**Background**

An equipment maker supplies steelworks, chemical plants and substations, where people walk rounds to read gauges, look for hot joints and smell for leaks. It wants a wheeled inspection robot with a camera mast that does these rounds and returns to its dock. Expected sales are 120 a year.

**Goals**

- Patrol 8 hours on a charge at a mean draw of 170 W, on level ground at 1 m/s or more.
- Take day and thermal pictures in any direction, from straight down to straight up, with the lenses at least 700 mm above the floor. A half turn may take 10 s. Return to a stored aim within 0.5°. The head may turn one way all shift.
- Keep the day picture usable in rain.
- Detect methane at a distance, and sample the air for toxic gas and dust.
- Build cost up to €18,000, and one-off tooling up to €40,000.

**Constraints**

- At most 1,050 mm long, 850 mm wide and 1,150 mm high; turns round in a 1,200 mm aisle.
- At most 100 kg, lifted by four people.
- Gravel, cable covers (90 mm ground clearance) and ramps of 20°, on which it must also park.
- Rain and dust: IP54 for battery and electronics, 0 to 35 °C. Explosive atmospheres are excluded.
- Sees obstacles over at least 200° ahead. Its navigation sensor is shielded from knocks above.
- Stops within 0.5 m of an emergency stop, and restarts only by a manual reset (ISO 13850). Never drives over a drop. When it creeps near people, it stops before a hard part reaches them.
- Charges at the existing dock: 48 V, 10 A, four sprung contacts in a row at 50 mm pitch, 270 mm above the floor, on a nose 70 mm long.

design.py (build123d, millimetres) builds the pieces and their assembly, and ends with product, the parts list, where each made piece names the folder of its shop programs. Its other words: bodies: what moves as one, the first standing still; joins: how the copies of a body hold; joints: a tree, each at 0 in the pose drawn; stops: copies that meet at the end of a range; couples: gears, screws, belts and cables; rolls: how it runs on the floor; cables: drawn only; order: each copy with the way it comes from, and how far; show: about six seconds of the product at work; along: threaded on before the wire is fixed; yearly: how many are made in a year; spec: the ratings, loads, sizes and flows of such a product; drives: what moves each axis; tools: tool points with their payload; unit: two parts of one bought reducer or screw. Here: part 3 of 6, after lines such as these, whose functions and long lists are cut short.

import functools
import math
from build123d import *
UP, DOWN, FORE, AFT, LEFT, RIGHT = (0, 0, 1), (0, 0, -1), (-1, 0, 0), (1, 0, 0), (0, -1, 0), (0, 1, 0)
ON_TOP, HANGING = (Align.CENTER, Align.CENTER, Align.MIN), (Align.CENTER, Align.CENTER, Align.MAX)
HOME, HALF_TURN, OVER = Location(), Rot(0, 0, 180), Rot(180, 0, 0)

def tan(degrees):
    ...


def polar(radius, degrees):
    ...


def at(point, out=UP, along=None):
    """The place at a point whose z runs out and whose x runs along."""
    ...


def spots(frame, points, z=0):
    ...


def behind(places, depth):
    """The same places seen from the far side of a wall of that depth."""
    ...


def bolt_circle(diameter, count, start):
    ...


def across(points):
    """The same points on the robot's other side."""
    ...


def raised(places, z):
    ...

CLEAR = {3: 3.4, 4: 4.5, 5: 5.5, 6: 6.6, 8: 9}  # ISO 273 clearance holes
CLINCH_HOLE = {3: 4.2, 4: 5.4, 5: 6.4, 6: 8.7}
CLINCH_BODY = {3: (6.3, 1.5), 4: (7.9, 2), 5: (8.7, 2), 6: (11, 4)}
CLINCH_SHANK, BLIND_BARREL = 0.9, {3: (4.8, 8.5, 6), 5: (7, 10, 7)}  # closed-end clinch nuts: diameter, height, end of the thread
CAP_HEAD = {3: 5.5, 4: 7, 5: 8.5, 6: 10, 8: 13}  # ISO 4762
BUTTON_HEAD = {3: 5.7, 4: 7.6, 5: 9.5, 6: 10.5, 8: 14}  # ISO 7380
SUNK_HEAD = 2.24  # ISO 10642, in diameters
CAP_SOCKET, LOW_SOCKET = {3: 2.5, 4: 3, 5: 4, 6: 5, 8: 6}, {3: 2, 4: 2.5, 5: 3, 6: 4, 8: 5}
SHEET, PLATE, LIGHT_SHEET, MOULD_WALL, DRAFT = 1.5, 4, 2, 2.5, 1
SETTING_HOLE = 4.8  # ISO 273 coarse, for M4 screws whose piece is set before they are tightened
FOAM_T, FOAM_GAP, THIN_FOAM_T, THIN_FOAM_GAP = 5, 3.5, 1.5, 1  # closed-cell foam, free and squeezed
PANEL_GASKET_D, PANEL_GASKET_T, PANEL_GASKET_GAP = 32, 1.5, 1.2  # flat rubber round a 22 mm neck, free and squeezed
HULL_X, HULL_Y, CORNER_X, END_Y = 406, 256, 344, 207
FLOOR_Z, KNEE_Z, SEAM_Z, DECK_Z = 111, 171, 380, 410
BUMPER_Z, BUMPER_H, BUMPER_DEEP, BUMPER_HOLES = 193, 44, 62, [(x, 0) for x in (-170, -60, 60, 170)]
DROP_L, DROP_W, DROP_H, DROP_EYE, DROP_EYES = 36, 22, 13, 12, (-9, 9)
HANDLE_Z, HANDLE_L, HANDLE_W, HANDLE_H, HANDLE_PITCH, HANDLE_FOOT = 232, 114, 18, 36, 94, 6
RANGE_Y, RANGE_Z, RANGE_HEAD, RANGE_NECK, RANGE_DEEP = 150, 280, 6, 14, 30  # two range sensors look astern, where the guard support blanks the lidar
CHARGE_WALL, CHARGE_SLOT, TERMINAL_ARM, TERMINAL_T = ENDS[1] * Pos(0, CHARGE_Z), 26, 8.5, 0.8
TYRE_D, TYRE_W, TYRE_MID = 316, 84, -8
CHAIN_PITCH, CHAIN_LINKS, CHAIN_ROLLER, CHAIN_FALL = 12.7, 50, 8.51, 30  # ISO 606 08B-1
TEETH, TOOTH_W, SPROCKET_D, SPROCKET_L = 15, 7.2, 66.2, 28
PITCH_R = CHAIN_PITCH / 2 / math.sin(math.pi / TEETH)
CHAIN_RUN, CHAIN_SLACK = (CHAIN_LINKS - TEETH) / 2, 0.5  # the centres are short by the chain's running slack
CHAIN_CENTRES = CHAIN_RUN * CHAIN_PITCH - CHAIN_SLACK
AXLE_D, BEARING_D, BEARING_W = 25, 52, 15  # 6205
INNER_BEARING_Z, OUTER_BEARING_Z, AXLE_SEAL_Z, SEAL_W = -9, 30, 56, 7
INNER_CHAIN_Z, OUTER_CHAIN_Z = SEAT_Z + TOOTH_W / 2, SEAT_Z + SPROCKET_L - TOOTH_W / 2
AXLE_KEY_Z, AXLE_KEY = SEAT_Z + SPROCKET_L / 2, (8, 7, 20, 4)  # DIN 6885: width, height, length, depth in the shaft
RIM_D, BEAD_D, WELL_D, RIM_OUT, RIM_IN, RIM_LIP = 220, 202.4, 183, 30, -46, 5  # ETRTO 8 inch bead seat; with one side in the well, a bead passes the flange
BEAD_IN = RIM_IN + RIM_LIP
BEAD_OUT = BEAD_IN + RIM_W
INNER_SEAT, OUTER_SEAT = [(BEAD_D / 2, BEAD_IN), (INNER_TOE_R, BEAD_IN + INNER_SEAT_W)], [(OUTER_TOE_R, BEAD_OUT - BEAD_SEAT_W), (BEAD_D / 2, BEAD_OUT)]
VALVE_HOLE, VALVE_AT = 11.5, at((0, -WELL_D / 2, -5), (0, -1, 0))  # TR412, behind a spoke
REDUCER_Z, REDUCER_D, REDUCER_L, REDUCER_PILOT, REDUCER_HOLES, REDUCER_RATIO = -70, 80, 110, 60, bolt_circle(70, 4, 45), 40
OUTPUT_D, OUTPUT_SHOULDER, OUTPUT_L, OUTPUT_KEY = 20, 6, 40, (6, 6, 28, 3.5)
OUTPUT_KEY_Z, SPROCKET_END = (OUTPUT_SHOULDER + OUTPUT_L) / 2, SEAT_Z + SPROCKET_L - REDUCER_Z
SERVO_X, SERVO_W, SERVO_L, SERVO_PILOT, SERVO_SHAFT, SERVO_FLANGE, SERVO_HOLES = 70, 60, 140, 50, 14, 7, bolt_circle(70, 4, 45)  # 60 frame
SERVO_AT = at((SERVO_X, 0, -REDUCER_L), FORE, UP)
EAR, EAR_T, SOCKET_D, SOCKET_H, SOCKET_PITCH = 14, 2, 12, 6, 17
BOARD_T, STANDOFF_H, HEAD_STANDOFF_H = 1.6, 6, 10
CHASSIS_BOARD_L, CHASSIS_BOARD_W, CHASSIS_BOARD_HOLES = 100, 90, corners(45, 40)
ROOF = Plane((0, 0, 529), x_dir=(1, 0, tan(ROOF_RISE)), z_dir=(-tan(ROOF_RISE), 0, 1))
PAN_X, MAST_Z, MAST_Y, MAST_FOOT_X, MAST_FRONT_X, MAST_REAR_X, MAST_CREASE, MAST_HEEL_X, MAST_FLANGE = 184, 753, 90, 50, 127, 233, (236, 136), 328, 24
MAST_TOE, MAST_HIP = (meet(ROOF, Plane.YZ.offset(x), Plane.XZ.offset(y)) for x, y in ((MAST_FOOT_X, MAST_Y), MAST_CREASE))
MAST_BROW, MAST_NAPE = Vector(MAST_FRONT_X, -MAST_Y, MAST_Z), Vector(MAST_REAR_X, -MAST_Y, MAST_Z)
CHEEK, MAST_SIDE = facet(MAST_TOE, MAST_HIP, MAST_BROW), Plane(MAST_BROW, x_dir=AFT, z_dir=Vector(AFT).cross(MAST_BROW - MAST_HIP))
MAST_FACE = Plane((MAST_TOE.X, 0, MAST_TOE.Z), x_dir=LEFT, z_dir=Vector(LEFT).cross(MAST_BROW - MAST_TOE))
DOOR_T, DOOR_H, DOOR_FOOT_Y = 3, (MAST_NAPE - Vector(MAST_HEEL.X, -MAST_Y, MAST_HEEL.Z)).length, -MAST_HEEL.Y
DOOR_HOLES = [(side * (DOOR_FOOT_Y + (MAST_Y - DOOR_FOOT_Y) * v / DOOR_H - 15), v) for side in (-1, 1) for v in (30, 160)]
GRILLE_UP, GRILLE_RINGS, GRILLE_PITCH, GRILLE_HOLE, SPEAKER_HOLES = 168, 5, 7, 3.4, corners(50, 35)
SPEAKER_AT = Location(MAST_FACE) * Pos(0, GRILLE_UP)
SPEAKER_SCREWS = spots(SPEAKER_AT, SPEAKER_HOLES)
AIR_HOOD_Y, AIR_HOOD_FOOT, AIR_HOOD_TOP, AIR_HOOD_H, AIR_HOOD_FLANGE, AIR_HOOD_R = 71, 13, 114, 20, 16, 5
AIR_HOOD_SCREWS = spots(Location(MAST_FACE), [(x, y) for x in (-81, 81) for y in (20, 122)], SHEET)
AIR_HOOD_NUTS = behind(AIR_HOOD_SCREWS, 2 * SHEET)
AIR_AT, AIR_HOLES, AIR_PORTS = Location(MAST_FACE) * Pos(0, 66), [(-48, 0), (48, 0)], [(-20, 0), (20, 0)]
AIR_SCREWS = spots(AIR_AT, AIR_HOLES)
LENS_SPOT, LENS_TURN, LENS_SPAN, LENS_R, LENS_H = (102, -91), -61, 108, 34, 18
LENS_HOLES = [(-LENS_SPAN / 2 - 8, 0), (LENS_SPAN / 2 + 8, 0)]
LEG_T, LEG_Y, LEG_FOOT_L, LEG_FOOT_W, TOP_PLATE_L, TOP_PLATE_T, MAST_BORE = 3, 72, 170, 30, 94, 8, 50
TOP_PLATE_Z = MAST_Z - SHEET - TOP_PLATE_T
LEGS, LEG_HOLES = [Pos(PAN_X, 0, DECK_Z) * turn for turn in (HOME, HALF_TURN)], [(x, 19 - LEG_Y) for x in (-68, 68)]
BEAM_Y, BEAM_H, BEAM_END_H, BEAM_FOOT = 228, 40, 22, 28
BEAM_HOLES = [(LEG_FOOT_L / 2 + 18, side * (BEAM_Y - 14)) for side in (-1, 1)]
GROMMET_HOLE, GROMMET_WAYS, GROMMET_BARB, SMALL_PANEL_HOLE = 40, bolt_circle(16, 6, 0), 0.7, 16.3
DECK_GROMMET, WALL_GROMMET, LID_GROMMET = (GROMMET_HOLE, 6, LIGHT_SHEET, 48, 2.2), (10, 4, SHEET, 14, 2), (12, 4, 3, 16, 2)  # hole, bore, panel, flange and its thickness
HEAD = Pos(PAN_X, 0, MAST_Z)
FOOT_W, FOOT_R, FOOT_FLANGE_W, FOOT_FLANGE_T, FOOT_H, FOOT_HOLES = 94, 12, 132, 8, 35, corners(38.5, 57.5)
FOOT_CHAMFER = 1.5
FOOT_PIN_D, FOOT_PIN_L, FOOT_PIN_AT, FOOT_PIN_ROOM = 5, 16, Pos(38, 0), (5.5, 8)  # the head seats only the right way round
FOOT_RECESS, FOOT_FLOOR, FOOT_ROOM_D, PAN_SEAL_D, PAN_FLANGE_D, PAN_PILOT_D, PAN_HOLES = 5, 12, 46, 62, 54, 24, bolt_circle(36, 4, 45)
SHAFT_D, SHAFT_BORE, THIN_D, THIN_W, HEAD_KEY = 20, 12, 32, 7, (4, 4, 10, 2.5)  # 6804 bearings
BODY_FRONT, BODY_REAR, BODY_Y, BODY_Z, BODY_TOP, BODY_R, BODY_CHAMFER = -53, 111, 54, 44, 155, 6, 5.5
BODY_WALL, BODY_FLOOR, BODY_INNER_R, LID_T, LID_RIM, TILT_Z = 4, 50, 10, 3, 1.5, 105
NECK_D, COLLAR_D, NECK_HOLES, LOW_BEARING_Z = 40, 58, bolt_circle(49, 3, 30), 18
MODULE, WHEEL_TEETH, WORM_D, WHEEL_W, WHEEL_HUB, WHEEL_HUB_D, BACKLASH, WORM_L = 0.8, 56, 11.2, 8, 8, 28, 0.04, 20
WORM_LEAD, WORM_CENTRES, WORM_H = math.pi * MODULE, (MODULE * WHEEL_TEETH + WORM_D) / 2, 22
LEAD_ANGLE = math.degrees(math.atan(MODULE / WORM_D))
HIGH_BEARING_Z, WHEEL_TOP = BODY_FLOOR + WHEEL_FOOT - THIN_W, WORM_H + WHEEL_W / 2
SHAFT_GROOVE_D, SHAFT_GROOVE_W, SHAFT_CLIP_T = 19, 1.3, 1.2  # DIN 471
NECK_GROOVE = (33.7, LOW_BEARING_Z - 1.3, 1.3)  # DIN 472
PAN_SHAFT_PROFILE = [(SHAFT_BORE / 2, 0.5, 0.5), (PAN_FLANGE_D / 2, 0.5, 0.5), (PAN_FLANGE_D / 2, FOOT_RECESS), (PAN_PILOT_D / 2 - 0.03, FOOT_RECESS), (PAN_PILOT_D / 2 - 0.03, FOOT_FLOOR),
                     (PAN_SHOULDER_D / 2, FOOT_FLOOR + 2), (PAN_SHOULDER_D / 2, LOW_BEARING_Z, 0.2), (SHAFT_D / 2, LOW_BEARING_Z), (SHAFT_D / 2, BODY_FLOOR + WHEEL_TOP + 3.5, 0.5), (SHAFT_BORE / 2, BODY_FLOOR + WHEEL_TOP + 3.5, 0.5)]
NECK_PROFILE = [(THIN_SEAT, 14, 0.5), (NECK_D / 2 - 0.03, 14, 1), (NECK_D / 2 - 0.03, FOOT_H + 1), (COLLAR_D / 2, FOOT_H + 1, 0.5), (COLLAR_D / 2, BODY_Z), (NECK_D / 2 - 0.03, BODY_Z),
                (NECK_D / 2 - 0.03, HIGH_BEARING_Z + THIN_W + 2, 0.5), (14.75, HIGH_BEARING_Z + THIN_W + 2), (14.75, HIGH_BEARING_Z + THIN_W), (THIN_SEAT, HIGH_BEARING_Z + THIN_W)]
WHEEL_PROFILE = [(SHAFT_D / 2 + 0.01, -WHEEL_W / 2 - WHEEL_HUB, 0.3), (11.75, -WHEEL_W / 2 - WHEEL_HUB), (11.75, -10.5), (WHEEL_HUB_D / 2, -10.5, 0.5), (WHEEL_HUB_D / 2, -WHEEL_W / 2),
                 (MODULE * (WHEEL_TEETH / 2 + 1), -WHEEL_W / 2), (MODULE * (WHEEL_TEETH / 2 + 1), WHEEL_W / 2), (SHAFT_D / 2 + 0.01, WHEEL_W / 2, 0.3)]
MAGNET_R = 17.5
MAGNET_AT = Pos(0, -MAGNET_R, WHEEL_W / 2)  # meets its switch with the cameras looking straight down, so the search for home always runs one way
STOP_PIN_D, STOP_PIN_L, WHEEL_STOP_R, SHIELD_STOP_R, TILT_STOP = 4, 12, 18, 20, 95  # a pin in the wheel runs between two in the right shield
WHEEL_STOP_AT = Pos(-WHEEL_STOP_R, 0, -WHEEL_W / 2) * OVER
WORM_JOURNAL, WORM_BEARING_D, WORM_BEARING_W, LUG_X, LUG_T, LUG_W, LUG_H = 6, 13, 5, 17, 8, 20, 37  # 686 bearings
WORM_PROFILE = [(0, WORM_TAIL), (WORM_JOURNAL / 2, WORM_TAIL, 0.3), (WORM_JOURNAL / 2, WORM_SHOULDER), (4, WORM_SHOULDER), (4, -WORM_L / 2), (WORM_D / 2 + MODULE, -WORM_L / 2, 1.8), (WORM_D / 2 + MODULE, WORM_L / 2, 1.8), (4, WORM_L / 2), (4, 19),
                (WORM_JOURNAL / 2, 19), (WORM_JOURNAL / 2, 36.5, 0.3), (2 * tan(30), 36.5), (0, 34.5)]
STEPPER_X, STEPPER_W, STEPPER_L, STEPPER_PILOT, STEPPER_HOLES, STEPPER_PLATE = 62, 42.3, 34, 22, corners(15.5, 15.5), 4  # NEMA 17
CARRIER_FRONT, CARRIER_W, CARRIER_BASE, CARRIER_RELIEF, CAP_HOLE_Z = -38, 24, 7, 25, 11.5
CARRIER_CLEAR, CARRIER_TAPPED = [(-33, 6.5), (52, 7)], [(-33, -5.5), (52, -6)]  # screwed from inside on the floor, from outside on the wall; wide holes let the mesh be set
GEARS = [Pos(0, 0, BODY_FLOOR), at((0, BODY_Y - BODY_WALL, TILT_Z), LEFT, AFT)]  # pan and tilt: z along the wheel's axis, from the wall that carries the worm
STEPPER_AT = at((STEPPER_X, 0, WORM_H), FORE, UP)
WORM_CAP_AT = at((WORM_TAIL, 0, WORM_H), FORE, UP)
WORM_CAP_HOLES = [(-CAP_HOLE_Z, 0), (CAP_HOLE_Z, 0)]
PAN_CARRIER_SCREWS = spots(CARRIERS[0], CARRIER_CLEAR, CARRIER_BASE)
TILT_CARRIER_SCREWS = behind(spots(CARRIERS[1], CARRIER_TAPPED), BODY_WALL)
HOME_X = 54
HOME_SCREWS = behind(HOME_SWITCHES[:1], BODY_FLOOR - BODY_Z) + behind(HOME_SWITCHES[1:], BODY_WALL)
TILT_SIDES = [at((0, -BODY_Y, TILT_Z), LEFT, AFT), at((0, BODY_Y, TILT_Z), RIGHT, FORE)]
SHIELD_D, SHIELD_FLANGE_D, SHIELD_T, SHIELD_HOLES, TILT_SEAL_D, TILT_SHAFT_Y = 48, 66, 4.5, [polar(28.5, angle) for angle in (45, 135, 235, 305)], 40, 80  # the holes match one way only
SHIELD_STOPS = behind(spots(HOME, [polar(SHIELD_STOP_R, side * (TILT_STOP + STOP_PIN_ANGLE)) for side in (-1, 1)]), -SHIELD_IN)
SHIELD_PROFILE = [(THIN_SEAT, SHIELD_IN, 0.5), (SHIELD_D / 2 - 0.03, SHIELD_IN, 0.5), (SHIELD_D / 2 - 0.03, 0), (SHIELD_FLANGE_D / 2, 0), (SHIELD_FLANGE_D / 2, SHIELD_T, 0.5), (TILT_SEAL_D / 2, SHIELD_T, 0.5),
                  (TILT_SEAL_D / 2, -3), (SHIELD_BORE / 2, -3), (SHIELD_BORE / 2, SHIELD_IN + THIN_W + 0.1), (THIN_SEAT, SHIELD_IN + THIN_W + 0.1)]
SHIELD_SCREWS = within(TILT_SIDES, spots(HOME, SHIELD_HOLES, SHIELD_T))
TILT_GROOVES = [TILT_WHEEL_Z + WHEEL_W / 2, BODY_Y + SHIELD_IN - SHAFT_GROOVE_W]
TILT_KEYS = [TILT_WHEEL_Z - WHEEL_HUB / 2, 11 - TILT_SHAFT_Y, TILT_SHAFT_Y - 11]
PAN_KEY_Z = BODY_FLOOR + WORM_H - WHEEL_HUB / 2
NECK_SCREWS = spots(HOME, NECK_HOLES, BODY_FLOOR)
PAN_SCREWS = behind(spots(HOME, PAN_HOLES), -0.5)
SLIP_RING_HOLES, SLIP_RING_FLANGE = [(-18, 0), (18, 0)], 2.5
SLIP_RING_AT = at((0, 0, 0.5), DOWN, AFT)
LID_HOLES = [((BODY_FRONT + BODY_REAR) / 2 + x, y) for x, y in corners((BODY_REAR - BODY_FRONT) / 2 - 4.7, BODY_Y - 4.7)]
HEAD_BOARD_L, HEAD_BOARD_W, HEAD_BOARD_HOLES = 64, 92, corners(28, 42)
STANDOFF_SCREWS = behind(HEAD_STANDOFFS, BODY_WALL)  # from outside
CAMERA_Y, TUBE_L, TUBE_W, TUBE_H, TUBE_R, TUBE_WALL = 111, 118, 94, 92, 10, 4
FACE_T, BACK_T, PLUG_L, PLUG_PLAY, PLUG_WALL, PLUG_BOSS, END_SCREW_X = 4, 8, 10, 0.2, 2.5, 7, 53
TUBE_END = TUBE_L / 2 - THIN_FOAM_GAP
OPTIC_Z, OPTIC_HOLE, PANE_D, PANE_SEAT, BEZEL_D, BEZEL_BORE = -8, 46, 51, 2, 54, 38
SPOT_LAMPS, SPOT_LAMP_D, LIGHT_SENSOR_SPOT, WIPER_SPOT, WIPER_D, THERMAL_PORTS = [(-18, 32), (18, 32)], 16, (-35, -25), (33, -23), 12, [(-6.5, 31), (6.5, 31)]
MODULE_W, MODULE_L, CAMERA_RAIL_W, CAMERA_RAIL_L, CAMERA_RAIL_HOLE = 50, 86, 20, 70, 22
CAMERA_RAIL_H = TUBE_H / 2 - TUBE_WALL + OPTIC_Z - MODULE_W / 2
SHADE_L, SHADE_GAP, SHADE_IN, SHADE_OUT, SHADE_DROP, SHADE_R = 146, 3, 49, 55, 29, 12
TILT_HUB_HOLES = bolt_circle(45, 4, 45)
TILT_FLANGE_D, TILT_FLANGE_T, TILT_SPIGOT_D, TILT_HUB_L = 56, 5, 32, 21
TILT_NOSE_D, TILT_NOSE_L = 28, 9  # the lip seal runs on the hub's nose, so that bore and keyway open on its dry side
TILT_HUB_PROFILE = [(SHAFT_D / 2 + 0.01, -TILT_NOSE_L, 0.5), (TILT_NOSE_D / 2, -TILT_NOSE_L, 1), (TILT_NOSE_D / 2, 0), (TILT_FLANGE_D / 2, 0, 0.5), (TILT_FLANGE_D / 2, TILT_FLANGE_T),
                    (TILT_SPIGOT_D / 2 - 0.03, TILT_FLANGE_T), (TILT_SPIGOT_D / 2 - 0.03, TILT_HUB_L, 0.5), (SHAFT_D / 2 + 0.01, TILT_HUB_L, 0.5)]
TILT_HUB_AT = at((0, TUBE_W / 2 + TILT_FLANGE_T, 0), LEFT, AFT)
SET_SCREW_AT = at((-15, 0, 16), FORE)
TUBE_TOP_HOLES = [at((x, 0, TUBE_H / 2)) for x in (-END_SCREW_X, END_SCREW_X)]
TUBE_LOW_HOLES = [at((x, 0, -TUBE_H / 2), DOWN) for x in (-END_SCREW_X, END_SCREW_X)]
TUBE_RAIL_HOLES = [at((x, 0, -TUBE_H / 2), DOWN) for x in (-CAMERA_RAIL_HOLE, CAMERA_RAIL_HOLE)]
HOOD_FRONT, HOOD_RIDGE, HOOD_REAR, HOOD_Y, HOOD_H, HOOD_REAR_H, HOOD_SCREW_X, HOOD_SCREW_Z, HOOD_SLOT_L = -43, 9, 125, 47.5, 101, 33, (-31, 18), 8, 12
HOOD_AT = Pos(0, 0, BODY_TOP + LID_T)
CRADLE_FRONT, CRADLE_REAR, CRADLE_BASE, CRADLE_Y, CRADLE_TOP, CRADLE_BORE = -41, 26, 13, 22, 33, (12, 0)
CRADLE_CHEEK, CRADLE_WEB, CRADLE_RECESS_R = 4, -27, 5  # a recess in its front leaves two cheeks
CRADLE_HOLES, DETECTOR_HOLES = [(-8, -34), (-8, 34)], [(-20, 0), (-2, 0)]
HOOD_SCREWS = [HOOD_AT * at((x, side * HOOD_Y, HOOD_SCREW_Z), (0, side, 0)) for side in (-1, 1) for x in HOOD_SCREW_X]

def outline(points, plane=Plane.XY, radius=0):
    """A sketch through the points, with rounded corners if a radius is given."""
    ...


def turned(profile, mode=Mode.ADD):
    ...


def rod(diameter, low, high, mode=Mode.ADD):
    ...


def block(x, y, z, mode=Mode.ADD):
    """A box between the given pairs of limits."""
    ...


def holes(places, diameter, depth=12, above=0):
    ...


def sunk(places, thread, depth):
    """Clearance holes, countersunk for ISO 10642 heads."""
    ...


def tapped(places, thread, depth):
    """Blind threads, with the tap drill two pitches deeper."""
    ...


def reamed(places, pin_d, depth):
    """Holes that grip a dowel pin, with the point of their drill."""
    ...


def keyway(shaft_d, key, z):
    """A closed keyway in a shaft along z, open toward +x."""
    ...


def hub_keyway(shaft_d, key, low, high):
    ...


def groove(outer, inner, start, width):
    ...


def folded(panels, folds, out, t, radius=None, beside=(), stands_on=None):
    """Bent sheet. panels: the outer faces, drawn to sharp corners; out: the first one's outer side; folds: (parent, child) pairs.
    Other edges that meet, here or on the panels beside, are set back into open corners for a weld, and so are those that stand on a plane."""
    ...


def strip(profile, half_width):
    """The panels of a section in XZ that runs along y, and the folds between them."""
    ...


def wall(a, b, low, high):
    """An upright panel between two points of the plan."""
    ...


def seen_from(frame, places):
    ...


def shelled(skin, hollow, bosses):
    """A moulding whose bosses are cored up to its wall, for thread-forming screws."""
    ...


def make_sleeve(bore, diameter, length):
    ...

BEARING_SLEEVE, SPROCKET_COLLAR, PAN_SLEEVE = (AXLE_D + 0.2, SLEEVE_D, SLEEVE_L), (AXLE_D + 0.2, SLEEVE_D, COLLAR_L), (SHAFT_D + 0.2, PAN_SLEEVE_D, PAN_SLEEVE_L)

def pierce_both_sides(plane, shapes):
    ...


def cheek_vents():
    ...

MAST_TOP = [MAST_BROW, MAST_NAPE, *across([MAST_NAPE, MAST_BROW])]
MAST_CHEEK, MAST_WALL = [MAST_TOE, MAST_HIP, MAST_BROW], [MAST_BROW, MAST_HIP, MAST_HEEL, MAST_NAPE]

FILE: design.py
def make_mast_cover():
    front = [MAST_TOE, MAST_BROW, *across([MAST_BROW, MAST_TOE])]
    grille = [(0, 0)] + [spot for ring in range(1, GRILLE_RINGS + 1) for spot in bolt_circle(2 * ring * GRILLE_PITCH, 6 * ring, 0)]
    with BuildPart() as mast:
        add(folded([front, MAST_TOP, MAST_CHEEK, across(MAST_CHEEK)], [(0, 1), (0, 2), (0, 3)], FORE, SHEET, beside=[MAST_WALL, across(MAST_WALL)], stands_on=ROOF))
        pierce_both_sides(CHEEK, cheek_vents())
        holes(spots(SPEAKER_AT, grille), GRILLE_HOLE, SHEET)
        holes(SPEAKER_SCREWS + AIR_SCREWS, CLEAR[3], SHEET)
        holes(spots(AIR_AT, AIR_PORTS), 24, SHEET)
        holes(AIR_HOOD_NUTS, CLINCH_HOLE[3], SHEET)
        holes(spots(HEAD, FOOT_HOLES) + [HEAD * FOOT_PIN_AT], 7.5, SHEET)
        holes([HEAD], MAST_BORE, SHEET)
    return mast.part


def make_mast_door():
    half = [(DOOR_FOOT_Y, 3), (MAST_Y, DOOR_H - 1)]
    with BuildPart() as door:
        extrude(outline(half + [(-x, y) for x, y in half[::-1]], radius=2), DOOR_T)
        holes(spots(HOME, DOOR_HOLES, DOOR_T), CLEAR[4])
    return door.part


def make_air_hood():
    """Open at the bottom; it keeps rain out of the air module."""
    y, low, top, out = AIR_HOOD_Y, AIR_HOOD_FOOT, AIR_HOOD_TOP, AIR_HOOD_Y + AIR_HOOD_FLANGE
    flat = lambda x0, x1, y0, y1, z: [(x0, y0, z), (x1, y0, z), (x1, y1, z), (x0, y1, z)]
    panels = [flat(-y, y, low, top, AIR_HOOD_H), wall((-y, top), (y, top), SHEET, AIR_HOOD_H), flat(4 - y, y - 4, top, top + AIR_HOOD_FLANGE, SHEET)]
    for side in (-1, 1):
        panels += [wall((side * y, low), (side * y, top), SHEET, AIR_HOOD_H), flat(side * y, side * out, low - 6, top + AIR_HOOD_FLANGE, SHEET)]
    with BuildPart() as hood:
        add(folded(panels, [(0, 1), (1, 2), (0, 3), (3, 4), (0, 5), (5, 6)], UP, SHEET))
        fillet(hood.edges().filter_by(Axis.Z).filter_by(lambda edge: abs(edge.center().X) > out - 1), AIR_HOOD_R)
        holes(seen_from(Location(MAST_FACE), AIR_HOOD_SCREWS), CLEAR[3])
    return hood.part


def stadium(radius, z):
    with BuildSketch(Plane.XY.offset(z)) as sketch:
        SlotCenterToCenter(LENS_SPAN, 2 * radius)
    return sketch.sketch


def lens_skin(inset=0):
    with BuildPart() as skin:
        loft([stadium(LENS_R - inset, 0), stadium(LENS_R - 0.05 - inset, 2 - inset / 2), stadium(LENS_R - 7 - inset / 2, 9 - inset)], ruled=True)
        loft([stadium(LENS_R - 11 - 0.7 * inset, 9 - inset), stadium(LENS_R - 15 - 0.7 * inset, LENS_H - inset)], ruled=True)
    return skin.part


def make_light_lens():
    return shelled(lens_skin(), lens_skin(MOULD_WALL), LENS_HOLES)


def make_mast_leg():
    """One side of the frame that carries the head."""
    foot, top, high = LEG_FOOT_L / 2, TOP_PLATE_L / 2 - 2, TOP_PLATE_Z - DECK_Z
    web = [(-foot, -LEG_Y, 0), (foot, -LEG_Y, 0), (foot, -LEG_Y, 30), (top, -LEG_Y, high), (-top, -LEG_Y, high), (-foot, -LEG_Y, 30)]
    with BuildPart() as leg:
        add(folded([web, [(-foot, -LEG_Y, 0), (foot, -LEG_Y, 0), (foot, LEG_FOOT_W - LEG_Y, 0), (-foot, LEG_FOOT_W - LEG_Y, 0)]], [(0, 1)], LEFT, LEG_T, LEG_T + 1))
        holes(spots(HOME, LEG_HOLES, LEG_T), CLINCH_HOLE[5])
        for z, diameter in ((80, 90), (180, 70), (265, 50)):
            holes([at((0, -LEG_Y, z), LEFT)], diameter, LEG_T)
    return leg.part


def make_mast_beam():
    """Carries the mast's legs out to the deck's edges."""
    x = LEG_FOOT_L / 2
    half = [(BEAM_Y, 0), (BEAM_Y, BEAM_END_H), (LEG_Y, BEAM_H)]
    web = [(x, y, z) for y, z in half + [(-y, z) for y, z in half[::-1]]]
    with BuildPart() as beam:
        add(folded([web, [(x, -BEAM_Y, 0), (x, BEAM_Y, 0), (x + BEAM_FOOT, BEAM_Y, 0), (x + BEAM_FOOT, -BEAM_Y, 0)]], [(0, 1)], FORE, LEG_T, LEG_T + 1))
        holes(spots(HOME, BEAM_HOLES, LEG_T), CLINCH_HOLE[5])
    return beam.part


def make_mast_top_plate():
    with BuildPart() as plate:
        with BuildSketch():
            RectangleRounded(TOP_PLATE_L, 2 * LEG_Y + 10, 4)
            Circle(MAST_BORE / 2, mode=Mode.SUBTRACT)
            with Locations((-TOP_PLATE_L / 2, 0)):
                RectangleRounded(14, 80, 4, mode=Mode.SUBTRACT)  # the speaker passes here
        extrude(amount=TOP_PLATE_T)
        holes(spots(HOME, FOOT_HOLES, TOP_PLATE_T), 6)
        reamed(raised([FOOT_PIN_AT], TOP_PLATE_T), FOOT_PIN_D, TOP_PLATE_T)
    return plate.part


# ================================================================ head
def make_head_foot():
    with BuildPart() as foot:
        with BuildSketch():
            RectangleRounded(FOOT_W, FOOT_FLANGE_W, 4)
        extrude(amount=FOOT_FLANGE_T)
        with BuildSketch():
            RectangleRounded(FOOT_W, FOOT_W, FOOT_R)
        extrude(amount=FOOT_H)
        chamfer(foot.edges().group_by(Axis.Z)[-1], FOOT_CHAMFER)
        holes([FOOT_PIN_AT * OVER], *FOOT_PIN_ROOM)
        rod(PAN_FLANGE_D + 1, 0, FOOT_RECESS, Mode.SUBTRACT)
        rod(PAN_PILOT_D, 0, FOOT_H, Mode.SUBTRACT)
        rod(FOOT_ROOM_D, FOOT_FLOOR, FOOT_H, Mode.SUBTRACT)
        rod(PAN_SEAL_D, FOOT_H - SEAL_W - 0.5, FOOT_H, Mode.SUBTRACT)
        holes(spots(HOME, PAN_HOLES, FOOT_FLOOR), 4, FOOT_FLOOR)
        sunk(spots(HOME, FOOT_HOLES, FOOT_FLANGE_T), 6, FOOT_FLANGE_T)
    return foot.part

def make_pan_shaft():
    with BuildPart() as shaft:
        turned(PAN_SHAFT_PROFILE)
        groove(SHAFT_D + 1, SHAFT_GROOVE_D, BODY_FLOOR + WHEEL_TOP, SHAFT_GROOVE_W)
        keyway(SHAFT_D, HEAD_KEY, PAN_KEY_Z)
        sunk(PAN_SCREWS, 4, FOOT_RECESS)
        holes(spots(SLIP_RING_AT, SLIP_RING_HOLES), 3, FOOT_RECESS)
    return shaft.part


def make_pan_sleeve():
    return make_sleeve(*PAN_SLEEVE)


def make_neck():
    diameter, start, width = NECK_GROOVE
    with BuildPart() as neck:
        turned(NECK_PROFILE)
        groove(diameter, THIN_D - 1, start, width)
        holes(spots(HOME, NECK_HOLES, BODY_Z), 4, BODY_Z - FOOT_H)
    return neck.part


def body_outline(inset, radius, z):
    with BuildSketch(Plane.XY.offset(z)) as sketch:
        with Locations(((BODY_FRONT + BODY_REAR) / 2, 0)):
            RectangleRounded(BODY_REAR - BODY_FRONT - 2 * inset, 2 * (BODY_Y - inset), radius)
    return sketch.sketch


REBATE_R = 5.2


def make_head_body():
    with BuildPart() as body:
        extrude(body_outline(0, BODY_R, BODY_Z), BODY_TOP - BODY_Z)
        chamfer(body.edges().group_by(Axis.Z)[0], BODY_CHAMFER)
        extrude(body_outline(BODY_WALL, BODY_INNER_R, BODY_FLOOR), BODY_TOP, mode=Mode.SUBTRACT)
        extrude(body_outline(LID_RIM, REBATE_R, BODY_TOP - THIN_FOAM_GAP), THIN_FOAM_GAP, mode=Mode.SUBTRACT)  # for the lid's seal
        holes([GEARS[0]], NECK_D)
        holes(NECK_SCREWS, CLEAR[4])
        holes(PAN_CARRIER_SCREWS, 4, CARRIER_BASE + BODY_FLOOR - BODY_Z)
        holes(TILT_SIDES, SHIELD_D, BODY_WALL)
        holes(SHIELD_SCREWS, 3, SHIELD_T + BODY_WALL)
        holes(TILT_CARRIER_SCREWS, SETTING_HOLE, BODY_WALL)
        sunk(HOME_SCREWS, 3, BODY_FLOOR - BODY_Z)
        sunk(STANDOFF_SCREWS, 3, BODY_WALL)
        tapped(spots(HOME, LID_HOLES, BODY_TOP), 3, 7)
    return body.part


def make_head_lid():
    with BuildPart() as lid:
        extrude(body_outline(0, BODY_R, -LID_T), LID_T)
        sunk(spots(HOME, LID_HOLES), 3, LID_T)
        holes(spots(HOME, CRADLE_HOLES), CLEAR[4])
        holes([Pos(*CRADLE_BORE)], LID_GROMMET[0])
    return lid.part


def make_lid_seal():
    with BuildPart() as seal:
        extrude(body_outline(LID_RIM + 0.1, REBATE_R, 0), THIN_FOAM_T)
        extrude(body_outline(BODY_WALL + 2, BODY_INNER_R, 0), THIN_FOAM_T, mode=Mode.SUBTRACT)
        holes(spots(HOME, LID_HOLES, THIN_FOAM_T), 3.2)
    return seal.part


MOUNT_HALF = 21
CARRIER_PLAN = [(CARRIER_FRONT, -CARRIER_W / 2), (STEPPER_X - STEPPER_PLATE, -CARRIER_W / 2), (STEPPER_X - STEPPER_PLATE, -MOUNT_HALF), (STEPPER_X, -MOUNT_HALF)]
CARRIER_PLAN += [(x, -y) for x, y in CARRIER_PLAN[::-1]]
CORNER_RELIEF_D = 4
CORNER_RELIEFS = [(STEPPER_X - STEPPER_PLATE - CORNER_RELIEF_D / 2, side * CARRIER_W / 2) for side in (-1, 1)]  # room for the heads of the motor's screws


def make_worm_carrier():
    with BuildPart() as carrier:
        extrude(outline(CARRIER_PLAN), CARRIER_BASE)
        holes(spots(HOME, CORNER_RELIEFS, CARRIER_BASE), CORNER_RELIEF_D)
        for side in (-1, 1):
            block((side * LUG_X, side * (LUG_X + LUG_T)), (-LUG_W / 2, LUG_W / 2), (0, LUG_H))
        block((STEPPER_X - STEPPER_PLATE, STEPPER_X), (-MOUNT_HALF, MOUNT_HALF), (0, WORM_H + MOUNT_HALF))
        holes([Pos(0, -WORM_CENTRES, LUG_H)], 2 * CARRIER_RELIEF, LUG_H)
        holes([WORM_CAP_AT], WORM_BEARING_D, 2 * LUG_X + 2 * LUG_T - 1)
        holes([WORM_CAP_AT], 10, 2 * LUG_X + 2 * LUG_T)
        holes(spots(WORM_CAP_AT, WORM_CAP_HOLES), 3, LUG_T)
        holes(behind([STEPPER_AT], 0), STEPPER_PILOT + 0.1, STEPPER_PLATE)
        holes(behind(spots(STEPPER_AT, STEPPER_HOLES), 0), CLEAR[3], STEPPER_PLATE)
        holes(spots(HOME, CARRIER_CLEAR, CARRIER_BASE), SETTING_HOLE)
        holes(spots(HOME, CARRIER_TAPPED, CARRIER_BASE), 4)
    return carrier.part


def make_worm_cap():
    with BuildPart() as cap:
        with BuildSketch():
            RectangleRounded(2 * CAP_HOLE_Z + 7, 15, 3)
            Circle(4.75, mode=Mode.SUBTRACT)
        extrude(amount=LIGHT_SHEET)
        holes(spots(HOME, WORM_CAP_HOLES, LIGHT_SHEET), CLEAR[3])
    return cap.part


WORM_ROOT = WORM_D / 2 - 1.2 * MODULE


def worm_gap(radius):
    """Half the width of the worm's groove at a radius."""
    return (WORM_LEAD / 2 + BACKLASH) / 2 + (radius - WORM_D / 2) * tan(20)


def make_worm():
    """Single start, right hand."""
    crest = WORM_D / 2 + MODULE + 0.2
    section = outline([(WORM_ROOT, -worm_gap(WORM_ROOT)), (crest, -worm_gap(crest)), (crest, worm_gap(crest)), (WORM_ROOT, worm_gap(WORM_ROOT))], Plane.XZ)
    one_turn = sweep(section, Helix(WORM_LEAD, WORM_LEAD, WORM_D / 2), is_frenet=True)
    with BuildPart() as worm:
        turned(WORM_PROFILE)
        for k in range(-5, 5):
            with Locations(Pos(0, 0, k * WORM_LEAD) * Rot(0, 0, -90)):
                add(one_turn, mode=Mode.SUBTRACT)
    return worm.part


def wheel_teeth():
    """The worm wheel's section, with a tooth on +x."""
    pitch = MODULE * WHEEL_TEETH / 2
    base, root, tip = pitch * math.cos(math.radians(20)), pitch - 1.25 * MODULE, pitch + MODULE
    involute = lambda r: math.degrees(math.sqrt((r / base) ** 2 - 1) - math.acos(base / r))
    half = lambda r: 90 / WHEEL_TEETH - math.degrees(BACKLASH / 2 / pitch) + involute(pitch) - involute(r)
    with BuildSketch() as teeth:
        with BuildLine():
            for k in range(WHEEL_TEETH):
                turn = 360 * k / WHEEL_TEETH
                rise, fall = ([polar(r, turn + side * half(r)) for r in (root, pitch, tip)] for side in (-1, 1))
                ThreePointArc(*rise)
                Line(rise[-1], fall[-1])
                ThreePointArc(*fall[::-1])
                Line(fall[0], polar(root, turn + 360 / WHEEL_TEETH - half(root)))
        make_face()
    return teeth.face()


def make_worm_wheel():
    """Hobbed straight through in place of a throat, and lapped in with its worm until the flanks bear along a line"""
    twist = math.degrees(WHEEL_W * tan(LEAD_ANGLE) / (MODULE * WHEEL_TEETH / 2))
    with BuildPart() as wheel:
        add(Solid.extrude_linear_with_rotation(Pos(0, 0, -WHEEL_W / 2) * Rot(0, 0, -twist / 2) * wheel_teeth(), (0, 0, 0), (0, 0, WHEEL_W), twist))
        turned(WHEEL_PROFILE[:5] + [(WHEEL_HUB_D / 2, WHEEL_W / 2), WHEEL_PROFILE[-1]])
        rod(2 * WHEEL_PROFILE[0][0], -WHEEL_W, WHEEL_W, Mode.SUBTRACT)
        hub_keyway(SHAFT_D, HEAD_KEY, -WHEEL_W - WHEEL_HUB, WHEEL_W)
        holes([MAGNET_AT], 4.1, 2)
        reamed([WHEEL_STOP_AT], STOP_PIN_D, WHEEL_W)
    return wheel.part


def tilt_shaft_profile(stock=0):
    return [(SHAFT_BORE / 2, -TILT_SHAFT_Y, 0.5), *((SHAFT_D / 2 + stock, end * TILT_SHAFT_Y, 1 + stock) for end in (-1, 1)), (SHAFT_BORE / 2, TILT_SHAFT_Y, 0.5)]


CABLE_WINDOW = (9, 0, 28, 8), 8  # cut like a keyway; the cameras' cables enter here


def make_tilt_shaft():
    with BuildPart() as shaft:
        turned(tilt_shaft_profile())
        for start in TILT_GROOVES:
            groove(SHAFT_D + 1, SHAFT_GROOVE_D, start, SHAFT_GROOVE_W)
        for z in TILT_KEYS:
            keyway(SHAFT_D, HEAD_KEY, z)
        keyway(SHAFT_D, *CABLE_WINDOW)
    return shaft.part


def make_tilt_shield():
    """Carries a bearing and a seal of the tilt shaft."""
    with BuildPart() as shield:
        turned(SHIELD_PROFILE)
        sunk(spots(HOME, SHIELD_HOLES, SHIELD_T), 3, SHIELD_T)
        reamed(SHIELD_STOPS, STOP_PIN_D, STOP_PIN_L / 2)
    return shield.part


def make_tilt_hub():
    with BuildPart() as hub:
        turned(TILT_HUB_PROFILE)
        hub_keyway(SHAFT_D, HEAD_KEY, -TILT_NOSE_L, TILT_HUB_L)
        sunk(behind(spots(HOME, TILT_HUB_HOLES), 0), 3, TILT_FLANGE_T)
        holes([SET_SCREW_AT], 4, 7, 2)
    return hub.part


def make_camera_tube():
    with BuildPart() as tube:
        with BuildSketch(Plane.YZ):
            RectangleRounded(TUBE_W, TUBE_H, TUBE_R)
            RectangleRounded(TUBE_W - 2 * TUBE_WALL, TUBE_H - 2 * TUBE_WALL, TUBE_R - TUBE_WALL, mode=Mode.SUBTRACT)
        extrude(amount=TUBE_END, both=True)
        holes(behind([TILT_HUB_AT], 0), TILT_SPIGOT_D)
        holes(behind(spots(TILT_HUB_AT, TILT_HUB_HOLES), 0), 3)
        holes(TUBE_TOP_HOLES, CLEAR[3])
        sunk(TUBE_LOW_HOLES + TUBE_RAIL_HOLES, 3, TUBE_WALL)
    return tube.part


def make_camera_seal():
    """Squeezed as the end plate is pushed home and its countersunk screw is drawn in."""
    with BuildPart() as seal:
        with BuildSketch():
            RectangleRounded(TUBE_W, TUBE_H, TUBE_R)
            RectangleRounded(TUBE_W - 2 * TUBE_WALL, TUBE_H - 2 * TUBE_WALL, TUBE_R - TUBE_WALL, mode=Mode.SUBTRACT)
        extrude(amount=THIN_FOAM_T)
    return seal.part


END_PLATE_HOLES = [at((0, side * (TUBE_H / 2 - TUBE_WALL - PLUG_PLAY), END_SCREW_X - TUBE_L / 2), (0, side, 0)) for side in (-1, 1)]


def end_plate(thickness):
    """A plate with a spigot that plugs the camera tube, tapped above and below."""
    width, height, radius = TUBE_W - 2 * (TUBE_WALL + PLUG_PLAY), TUBE_H - 2 * (TUBE_WALL + PLUG_PLAY), TUBE_R - TUBE_WALL
    with BuildPart() as plate:
        with BuildSketch():
            RectangleRounded(TUBE_W, TUBE_H, TUBE_R)
        extrude(amount=thickness)
        with BuildSketch():
            RectangleRounded(width, height, radius)
        extrude(amount=-PLUG_L)
        with BuildSketch() as pocket:
            Rectangle(width - 2 * PLUG_WALL, height - 2 * PLUG_WALL)
            with Locations((0, height / 2), (0, -height / 2)):
                Rectangle(16, 2 * PLUG_BOSS, mode=Mode.SUBTRACT)
            fillet(pocket.vertices().filter_by(lambda v: abs(v.X) > 10), 5)
            fillet(pocket.vertices().filter_by(lambda v: abs(v.X) < 10 and abs(v.Y) > height / 2 - PLUG_BOSS + 1), 4.2)
        extrude(amount=-PLUG_L, mode=Mode.SUBTRACT)
        holes(END_PLATE_HOLES, 3, PLUG_BOSS)
    return plate.part


def camera_face():
    with BuildPart() as face:
        add(end_plate(FACE_T))
        holes([Pos(0, OPTIC_Z, FACE_T)], OPTIC_HOLE, FACE_T)
        holes([Pos(0, OPTIC_Z, FACE_T)], PANE_D, PANE_SEAT)
    return face.part


def make_day_face():
    with BuildPart() as face:
        add(camera_face())
        holes(spots(HOME, SPOT_LAMPS, FACE_T), SPOT_LAMP_D + 0.2, 2.5)
        holes(spots(HOME, [LIGHT_SENSOR_SPOT], FACE_T), 9.2, 2.5)
        holes(spots(HOME, SPOT_LAMPS + [LIGHT_SENSOR_SPOT], FACE_T), 4.5, FACE_T)
        holes([Pos(*WIPER_SPOT, FACE_T)], 8, FACE_T)
    return face.part


def make_thermal_face():
    with BuildPart() as face:
        add(camera_face())
        holes(spots(HOME, THERMAL_PORTS, FACE_T), 3.5, 2.5)
    return face.part


def make_window_bezel():
    with BuildPart() as bezel:
        rod(BEZEL_D, 0, LIGHT_SHEET)
        rod(BEZEL_BORE, 0, LIGHT_SHEET, Mode.SUBTRACT)
    return bezel.part


def make_camera_back():
    with BuildPart() as back:
        add(end_plate(BACK_T))
        chamfer(back.edges().group_by(Axis.Z)[-1], 2)
    return back.part


def make_camera_rail():
    with BuildPart() as rail:
        Box(CAMERA_RAIL_L, CAMERA_RAIL_W, CAMERA_RAIL_H, align=ON_TOP)
        holes(spots(HOME, [(-CAMERA_RAIL_HOLE, 0), (CAMERA_RAIL_HOLE, 0)], CAMERA_RAIL_H), CLEAR[3])
    return rail.part


def make_sunshade():
    half, top = SHADE_L / 2, TUBE_H / 2 + SHADE_GAP + SHEET
    with BuildPart() as shade:
        add(folded([[(-half, SHADE_IN, top), (half, SHADE_IN, top), (half, -SHADE_OUT, top), (-half, -SHADE_OUT, top)], wall((-half, -SHADE_OUT), (half, -SHADE_OUT), top - SHADE_DROP, top)], [(0, 1)], UP, SHEET, SHADE_R))
        fillet(shade.edges().filter_by(Axis.Y).group_by(Axis.Z)[0] + shade.edges().filter_by(Axis.Z).group_by(Axis.Y)[-1], 5)
        holes(TUBE_TOP_HOLES, CLEAR[3], 0, 2 * SHADE_GAP)
    return shade.part


def cradle_recess():
    with BuildSketch(Plane.XY.offset(CRADLE_BASE)) as recess:
        with Locations((CRADLE_WEB, 0)):
            RectangleRounded(CRADLE_WEB - CRADLE_FRONT + 2 * CRADLE_RECESS_R, 2 * (CRADLE_Y - CRADLE_CHEEK), CRADLE_RECESS_R, align=(Align.MAX, Align.CENTER))
    return recess.sketch


def make_cradle():
    with BuildPart() as cradle:
        block((CRADLE_FRONT, CRADLE_REAR), (SHEET - HOOD_Y, HOOD_Y - SHEET), (0, CRADLE_BASE))
        extrude(outline([(CRADLE_FRONT, CRADLE_BASE), (CRADLE_REAR, CRADLE_BASE), (CRADLE_REAR, CRADLE_TOP), (CRADLE_FRONT + 10, CRADLE_TOP)], Plane.XZ), CRADLE_Y, both=True)
        extrude(cradle_recess(), CRADLE_TOP, mode=Mode.SUBTRACT)
        holes(spots(HOME, CRADLE_HOLES, CRADLE_BASE), 4, CRADLE_BASE)
        holes(spots(HOME, DETECTOR_HOLES, CRADLE_TOP), CLEAR[4], CRADLE_TOP)
        holes(behind(spots(HOME, DETECTOR_HOLES), 0), 8, CRADLE_TOP - 10)
        holes([Pos(*CRADLE_BORE, CRADLE_TOP)], LID_GROMMET[0], CRADLE_TOP)
        holes([Pos(*CRADLE_BORE) * OVER], LID_GROMMET[3] + 1, 2.5)
        tapped(raised(seen_from(HOOD_AT, HOOD_SCREWS), -SHEET), 3, 8)
    return cradle.part


HOOD_PROFILE = [(HOOD_FRONT, HOOD_H), (HOOD_RIDGE, HOOD_H), (HOOD_REAR, HOOD_REAR_H), (HOOD_REAR, 0)]


def make_hood_roof():
    with BuildPart() as roof:
        add(folded(*strip(HOOD_PROFILE, HOOD_Y - SHEET), UP, SHEET))
    return roof.part


def make_hood_side():
    with BuildPart() as side:
        with BuildSketch() as sketch:
            Polygon(*HOOD_PROFILE, (HOOD_FRONT, 0), align=None)
            fillet(sketch.vertices().filter_by(lambda v: v.X > 0 and v.Y > 0), 2 * SHEET)
            with Locations(*[(x, HOOD_SCREW_Z) for x in HOOD_SCREW_X]):
                SlotOverall(HOOD_SLOT_L, CLEAR[3], mode=Mode.SUBTRACT)
        extrude(amount=SHEET)
    return side.part


def bare_board(length, width, screw_holes):
    with BuildPart() as board:
        Box(length, width, BOARD_T, align=ON_TOP)
        holes(spots(HOME, screw_holes, BOARD_T), 3.2)
    return board.part


def make_chassis_board():
    return bare_board(CHASSIS_BOARD_L, CHASSIS_BOARD_W, CHASSIS_BOARD_HOLES)


def make_head_board():
    return bare_board(HEAD_BOARD_L, HEAD_BOARD_W, HEAD_BOARD_HOLES)


# ================================================================ standard parts
def hex_socket(size, top, depth):
    with BuildSketch(Plane.XY.offset(top)) as socket:
        RegularPolygon(size / 2, 6, major_radius=False)
    extrude(socket.sketch, -depth, mode=Mode.SUBTRACT)


def shank(d, length):
    return [(0, -length), (d / 2, -length, d / 10)]


@functools.cache
def cap_screw(d, length):
    with BuildPart() as screw:
        turned(shank(d, length) + [(d / 2, 0), (CAP_HEAD[d] / 2, 0), (CAP_HEAD[d] / 2, d, d / 10), (0, d)])
        hex_socket(CAP_SOCKET[d], d, d / 2)
    return screw.part


@functools.cache
def button_screw(d, length):
    rim, high = BUTTON_HEAD[d] / 2, 0.55 * d
    with BuildPart() as screw:
        with BuildSketch(Plane.XZ):
            with BuildLine():
                Polyline((0.4 * d, high), (0, high), (0, -length), (d / 2, -length), (d / 2, 0), (rim, 0), (rim, 0.08 * d))
                RadiusArc((rim, 0.08 * d), (0.4 * d, high), -1.2 * d)
            make_face()
        revolve(axis=Axis.Z)
        hex_socket(LOW_SOCKET[d], high, d / 3)
    return screw.part


@functools.cache
def sunk_screw(d, length):
    with BuildPart() as screw:
        turned(shank(d, length) + [(d / 2, (1 - SUNK_HEAD) * d / 2), (SUNK_HEAD * d / 2, 0), (0, 0)])
        hex_socket(LOW_SOCKET[d], 0, d / 2.5)
    return screw.part


def make_contact_lug():
    with BuildPart() as lug:
        with BuildSketch():
            with Locations((0, TERMINAL_ARM / 2)):
                Rectangle(5, TERMINAL_ARM)
            Circle(4)
            Circle(2.15, mode=Mode.SUBTRACT)
        extrude(amount=TERMINAL_T)
        with Locations((0, TERMINAL_ARM)):
            rod(5, 0, 12)
    return lug.part


@functools.cache
def tapping_screw(length):
    with BuildPart() as screw:
        turned([(0, -length), (0.35, -length), (1.75, 2.8 - length), (1.75, 0), (3.3, 0), (3.3, 2.9, 1.1), (0, 2.9)])
        for x, y in ((1.9, 0.4), (0.4, 1.9)):
            block((-x, x), (-y, y), (1.3, 2.9), Mode.SUBTRACT)
    return screw.part


@functools.cache
def set_screw(d, length):
    with BuildPart() as screw:
        turned(shank(d, length) + [(d / 2, 0), (0, 0)])
        hex_socket(d / 2, 0, d / 2)
    return screw.part


@functools.cache
def nut(d, across_flats, height):
    with BuildPart() as hexagon:
        with BuildSketch():
            RegularPolygon(across_flats / 2, 6, major_radius=False)
            Circle(d / 2, mode=Mode.SUBTRACT)
        extrude(amount=height)
    return hexagon.part


@functools.cache
def ring(bore, diameter, height):
    with BuildPart() as tube:
        rod(diameter, 0, height)
        if bore:
            rod(bore, 0, height, Mode.SUBTRACT)
    return tube.part


@functools.cache
def clinch_nut(d):
    diameter, height = CLINCH_BODY[d]
    with BuildPart() as clinch:
        turned([(d / 2, -CLINCH_SHANK), (CLINCH_HOLE[d] / 2, -CLINCH_SHANK), (CLINCH_HOLE[d] / 2, 0), (diameter / 2, 0), (diameter / 2, height), (d / 2, height)])
    return clinch.part


@functools.cache
def blind_nut(d):
    """A clinch nut whose thread ends in a closed barrel."""
    diameter, height, thread_end = BLIND_BARREL[d]
    with BuildPart() as blind:
        add(clinch_nut(d))
        rod(diameter, 0, height)
        rod(d, 0, thread_end, Mode.SUBTRACT)
    return blind.part


@functools.cache
def parallel_key(key):
    width, height, length, _ = key
    with BuildPart() as bar:
        with BuildSketch():
            SlotOverall(length, width)
        extrude(amount=height)
    return bar.part


def sprung_ring(groove_d, band, lug, t, gap):
    """A circlip in its groove; band and lug are negative for one that sits in a bore."""
    r = groove_d / 2
    with BuildPart() as clip:
        with BuildSketch():
            Circle(max(r, r + lug))
            Circle(min(r, r + lug), mode=Mode.SUBTRACT)
            with BuildSketch(mode=Mode.PRIVATE) as slim:
                Circle(max(r + band, r + lug))
                Circle(min(r + band, r + lug), mode=Mode.SUBTRACT)
                Rectangle(3 * gap, 4 * r, align=(Align.CENTER, Align.MAX), mode=Mode.SUBTRACT)
            add(slim.sketch, mode=Mode.SUBTRACT)
            Rectangle(gap, 4 * r, align=(Align.CENTER, Align.MAX), mode=Mode.SUBTRACT)
            with Locations(*[(side * gap, -math.sqrt((r + lug / 2) ** 2 - gap**2)) for side in (-1, 1)]):
                Circle(abs(lug) / 5, mode=Mode.SUBTRACT)
        extrude(amount=t)
    return clip.part


@functools.cache
def lip_seal(shaft_d, bore_d):
    """The air side lies on z = 0."""
    r, out = shaft_d / 2, bore_d / 2
    with BuildPart() as seal:
        turned([(r + 1.5, 0), (out, 0, 0.6), (out, SEAL_W, 0.6), (out - 2.2, SEAL_W), (out - 2.2, 2), (r + 2.1, 2), (r + 2.1, 4), (r + 2.8, 5), (r + 2.1, 6.6), (r + 1.6, 6.6), (r, 5.2), (r, 4.8), (r + 1.4, 2), (r, 0.7), (r, 0.3)])
    return seal.part


def make_grommet(hole, bore, panel, diameter, flange, ways=((0, 0),)):
    """Push-in type: a flange on one side of the panel, a tapered barb on the other. Each way is slit, so that it takes a lead with its plug on."""
    r, tip = hole / 2, -panel - flange
    with BuildPart() as grommet:
        turned([(0, flange), (diameter / 2, flange, 1), (diameter / 2, 0), (r, 0), (r, -panel), (r + GROMMET_BARB, -panel), (r - 0.5, tip), (0, tip)])
        holes(spots(HOME, ways, flange), bore)  # a membrane in each way closes round its cable and is not drawn
        with Locations(*[Pos(x, y) * Rot(0, 0, math.degrees(math.atan2(y, x))) for x, y in ways]):
            block((0, diameter), (-0.05, 0.05), (tip, flange), Mode.SUBTRACT)
    return grommet.part


# ================================================================ bought drive parts
def tooth_ring(z, turn):
    """One row of ISO 606 teeth, with a gap at the given angle."""
    seat = 0.51 * CHAIN_ROLLER
    with BuildSketch(Plane.XY.offset(z - TOOTH_W / 2)) as teeth:
        Circle(SPROCKET_D / 2)
        with PolarLocations(PITCH_R, TEETH, turn):
            Circle(seat, mode=Mode.SUBTRACT)
            Polygon((-2.2, -3.7), (4, -6.6), (4, 6.6), (-2.2, 3.7), align=None, mode=Mode.SUBTRACT)
    extrude(teeth.sketch, TOOTH_W)


def make_sprocket():
    with BuildPart() as sprocket:
        tooth_ring(0, 0)
        rod(45, 0, SPROCKET_L - TOOTH_W / 2)
        rod(AXLE_D, -TOOTH_W, SPROCKET_L, Mode.SUBTRACT)
        hub_keyway(AXLE_D, AXLE_KEY, -TOOTH_W, SPROCKET_L)
    return sprocket.part


def make_double_sprocket():
    with BuildPart() as sprocket:
        for z in (INNER_CHAIN_Z, OUTER_CHAIN_Z):
            tooth_ring(z - REDUCER_Z, 180 / TEETH)
        rod(45, OUTPUT_SHOULDER, SPROCKET_END)
        rod(OUTPUT_D, 0, SPROCKET_END, Mode.SUBTRACT)
        hub_keyway(OUTPUT_D, OUTPUT_KEY, 0, SPROCKET_END)
    return sprocket.part


def chain_pins():
    """Clockwise from the top of the driving sprocket."""
    run, wrap, pins = CHAIN_RUN, TEETH / 2, []
    for s in range(CHAIN_LINKS // 2):
        x, y = polar(PITCH_R, 90 - max(s - run, 0) * 180 / wrap)
        pins.append((min(s, run) * CHAIN_CENTRES / run + x, y))
    return pins + [(CHAIN_CENTRES - x, -y) for x, y in pins]


def make_chain():
    with BuildPart() as chain:
        with BuildSketch(Plane.XY.offset(-7.25)):
            with Locations((CHAIN_CENTRES / 2, 0)):
                SlotCenterToCenter(CHAIN_CENTRES, 2 * PITCH_R + 9.4)
                SlotCenterToCenter(CHAIN_CENTRES, 2 * PITCH_R - 9.4, mode=Mode.SUBTRACT)
            with Locations(*chain_pins()):
                Circle(5.9)
        extrude(amount=3.375)
        mirror(about=Plane.XY)
        with Locations(*chain_pins()):
            Cylinder(CHAIN_ROLLER / 2, 7.75)
    return chain.part


def make_reducer_case():
    half, neck = REDUCER_D / 2, SERVO_W / 2
    with BuildPart() as case:
        rod(REDUCER_PILOT, 0, OUTPUT_SHOULDER - 1)
        rod(REDUCER_D, half - REDUCER_L, 0)
        block((-half, half), (-half, half), (-REDUCER_L - half, half - REDUCER_L))
        block((half, SERVO_X), (-neck, neck), (-REDUCER_L - neck, neck - REDUCER_L))
        rod(25.1, -REDUCER_L - 15.1, OUTPUT_SHOULDER, Mode.SUBTRACT)
        holes(behind([SERVO_AT], 0), SERVO_PILOT + 0.04, 3.5)
        holes(behind([SERVO_AT], 0), 22.1, SERVO_X)
        holes(spots(HOME, REDUCER_HOLES), 6, 12)
        holes(behind(spots(SERVO_AT, SERVO_HOLES), 0), 5, 12)
    return case.part

def make_reducer_output():
    with BuildPart() as shaft:
        turned([(0, -REDUCER_L - 15), (12.5, -REDUCER_L - 15), (12.5, OUTPUT_SHOULDER), (OUTPUT_D / 2, OUTPUT_SHOULDER), (OUTPUT_D / 2, OUTPUT_L, 1), (0, OUTPUT_L)])
        keyway(OUTPUT_D, OUTPUT_KEY, OUTPUT_KEY_Z)
        holes([Pos(0, 0, OUTPUT_L)], 6, 18)
    return shaft.part


def make_reducer_input():
    with BuildPart() as hub:
        rod(22, 5, SERVO_X - 12.7)
        rod(SERVO_SHAFT, 5, 30, Mode.SUBTRACT)
        block((0, 9.3), (-2.5, 2.5), (5, 30), Mode.SUBTRACT)
    return hub.part


SERVO_SOCKETS, BRAKE_SOCKET = [(-12, 0), (12, 0)], (0, 19)


def make_servo_case():
    with BuildPart() as case:
        with BuildSketch():
            RectangleRounded(SERVO_W, SERVO_W, 3)
        extrude(amount=-SERVO_FLANGE)
        with BuildSketch() as body:
            Rectangle(SERVO_W, SERVO_W)
            chamfer(body.vertices(), 18)
        extrude(amount=-SERVO_L)
        rod(SERVO_PILOT, 0, 3)
        with Locations(*SERVO_SOCKETS):
            rod(16, -SERVO_L - SOCKET_H, -SERVO_L)
        with Locations(BRAKE_SOCKET):
            rod(SOCKET_D, -SERVO_L - SOCKET_H, -SERVO_L)
        rod(SERVO_SHAFT + 0.1, -100.1, 3, Mode.SUBTRACT)
        holes(spots(HOME, SERVO_HOLES), CLEAR[5], SERVO_FLANGE)
    return case.part


def make_servo_rotor():
    with BuildPart() as rotor:
        rod(SERVO_SHAFT, -100, 30)
        block((0, 9), (-2.5, 2.5), (7, 27))  # its 5 mm key
    return rotor.part


def make_tyre():
    """Drawn solid"""
    side, flange = TYRE_W / 2, RIM_D / 2 + 0.2
    beads = [(flange, BEAD_OUT), *reversed(INNER_SEAT + OUTER_SEAT), (flange, BEAD_IN)]
    half = [(flange, (RIM_OUT - RIM_IN) / 2), (120, side), (138, side), (TYRE_D / 2, side - 6)]
    with BuildPart() as tyre:
        with BuildSketch(Plane.XZ) as section:
            Polygon(*beads, *[(r, TYRE_MID - z) for r, z in half], *[(r, TYRE_MID + z) for r, z in half[::-1]], align=None)
            fillet(section.vertices().group_by(Axis.X)[-1], 14)
            fillet(section.vertices().filter_by(lambda v: 115 < v.X < 140), 15)
        revolve(axis=Axis.Z)
    return tyre.part


def make_valve():
    """Snaps into the rim from the well, which lies above z = 0."""
    with BuildPart() as valve:
        turned([(0, 4), (8, 4, 2), (8, 0), (VALVE_HOLE / 2, 0), (VALVE_HOLE / 2, -4.6), (6.4, -4.6), (6.4, -6), (4.5, -16), (4, -16), (4, -28, 1), (0, -28)])
    return valve.part


def make_stepper_case():
    with BuildPart() as case:
        with BuildSketch() as body:
            Rectangle(STEPPER_W, STEPPER_W)
            chamfer(body.vertices(), 4)
        extrude(amount=-STEPPER_L)
        rod(STEPPER_PILOT, 0, 2)
        rod(5.1, -25.1, 2, Mode.SUBTRACT)
        holes(spots(HOME, STEPPER_HOLES), 3, 4.5)
    return case.part


def make_stepper_shaft():
    with BuildPart() as shaft:
        rod(5, -25, 24)
        block((2, 3), (-3, 3), (9, 24), Mode.SUBTRACT)
    return shaft.part


def make_coupling():
    with BuildPart() as coupling:
        turned([(WORM_JOURNAL / 2, 27), (8, 27, 0.5), (8, 47, 0.5), (2.5, 47), (2.5, 37), (WORM_JOURNAL / 2, 37)])
        for start in (33.5, 36.5, 39.5):
            groove(17, 11, start, 0.6)
    return coupling.part


def make_slip_ring():
    with BuildPart() as capsule:
        rod(44, 0, SLIP_RING_FLANGE)
        rod(22, 0, 28)
        rod(8.1, 0, 4, Mode.SUBTRACT)
        rod(12.1, 3.95, 20.05, Mode.SUBTRACT)
        holes(spots(HOME, SLIP_RING_HOLES, SLIP_RING_FLANGE), CLEAR[3])
    return capsule.part


def make_slip_ring_rotor():
    with BuildPart() as rotor:
        rod(8, -9, 4)
        rod(12, 4, 20)
    return rotor.part


def make_home_switch():
    with BuildPart() as switch:
        block((-4, 4), (-4, 4), (0, WHEEL_TOP + 4))
        block((MAGNET_R - HOME_X - 3, 0), (-4, 4), (WHEEL_TOP + 1, WHEEL_TOP + 4))
        holes([OVER], 3, 10)
    return switch.part


# ================================================================ bought fittings, sensors and electrics
def make_safety_edge():
    half = BUMPER_H / 2
    with BuildPart() as edge:
        with BuildSketch(Plane.YZ):
            with BuildLine():
                Polyline((half, 12), (half, 0), (-half, 0), (-half, 12))
                TangentArc((-half, 12), (-7, BUMPER_DEEP - 4), tangent=(0, 1))
                ThreePointArc((-7, BUMPER_DEEP - 4), (0, BUMPER_DEEP), (7, BUMPER_DEEP - 4))
                TangentArc((half, 12), (7, BUMPER_DEEP - 4), tangent=(0, 1))
            make_face()
        extrude(amount=END_Y, both=True)
        holes(behind(spots(HOME, BUMPER_HOLES), 0), 5, 10)
        holes([OVER], 16, 3)
    return edge.part


def make_handle():
    half, span = HANDLE_L / 2, HANDLE_PITCH / 2 - 9
    with BuildPart() as handle:
        extrude(outline([(-half, 0), (-span, 0), (-span, HANDLE_H - 8), (span, HANDLE_H - 8), (span, 0), (half, 0), (half, 12), (span + 6, HANDLE_H), (-span - 6, HANDLE_H), (-half, 12)], Plane.YZ), HANDLE_W / 2, both=True)
        for side in (-1, 1):
            block((-5.5, 5.5), (side * (span + 4), side * (half - 3)), (HANDLE_FOOT, HANDLE_H), Mode.SUBTRACT)
            holes([Pos(0, side * HANDLE_PITCH / 2, HANDLE_FOOT)], CLEAR[5])
    return handle.part


def make_drop_sensor():
    with BuildPart() as sensor:
        Box(DROP_L, DROP_W, DROP_H, align=HANGING)
        with Locations(*[(x, 0) for x in DROP_EYES]):
            Box(DROP_EYE, DROP_EYE, 1, align=HANGING, mode=Mode.SUBTRACT)
    return sensor.part


def make_range_sensor():
    face = PANEL_GASKET_D / 2 - 5
    with BuildPart() as sensor:
        turned([(0, -RANGE_DEEP), (10.5, -RANGE_DEEP, 1), (10.5, -RANGE_NECK), (11, -RANGE_NECK), (11, 0), (PANEL_GASKET_D / 2, 0), (PANEL_GASKET_D / 2, RANGE_HEAD, 2), (face, RANGE_HEAD), (face, RANGE_HEAD - 1), (0, RANGE_HEAD - 1)])
    return sensor.part
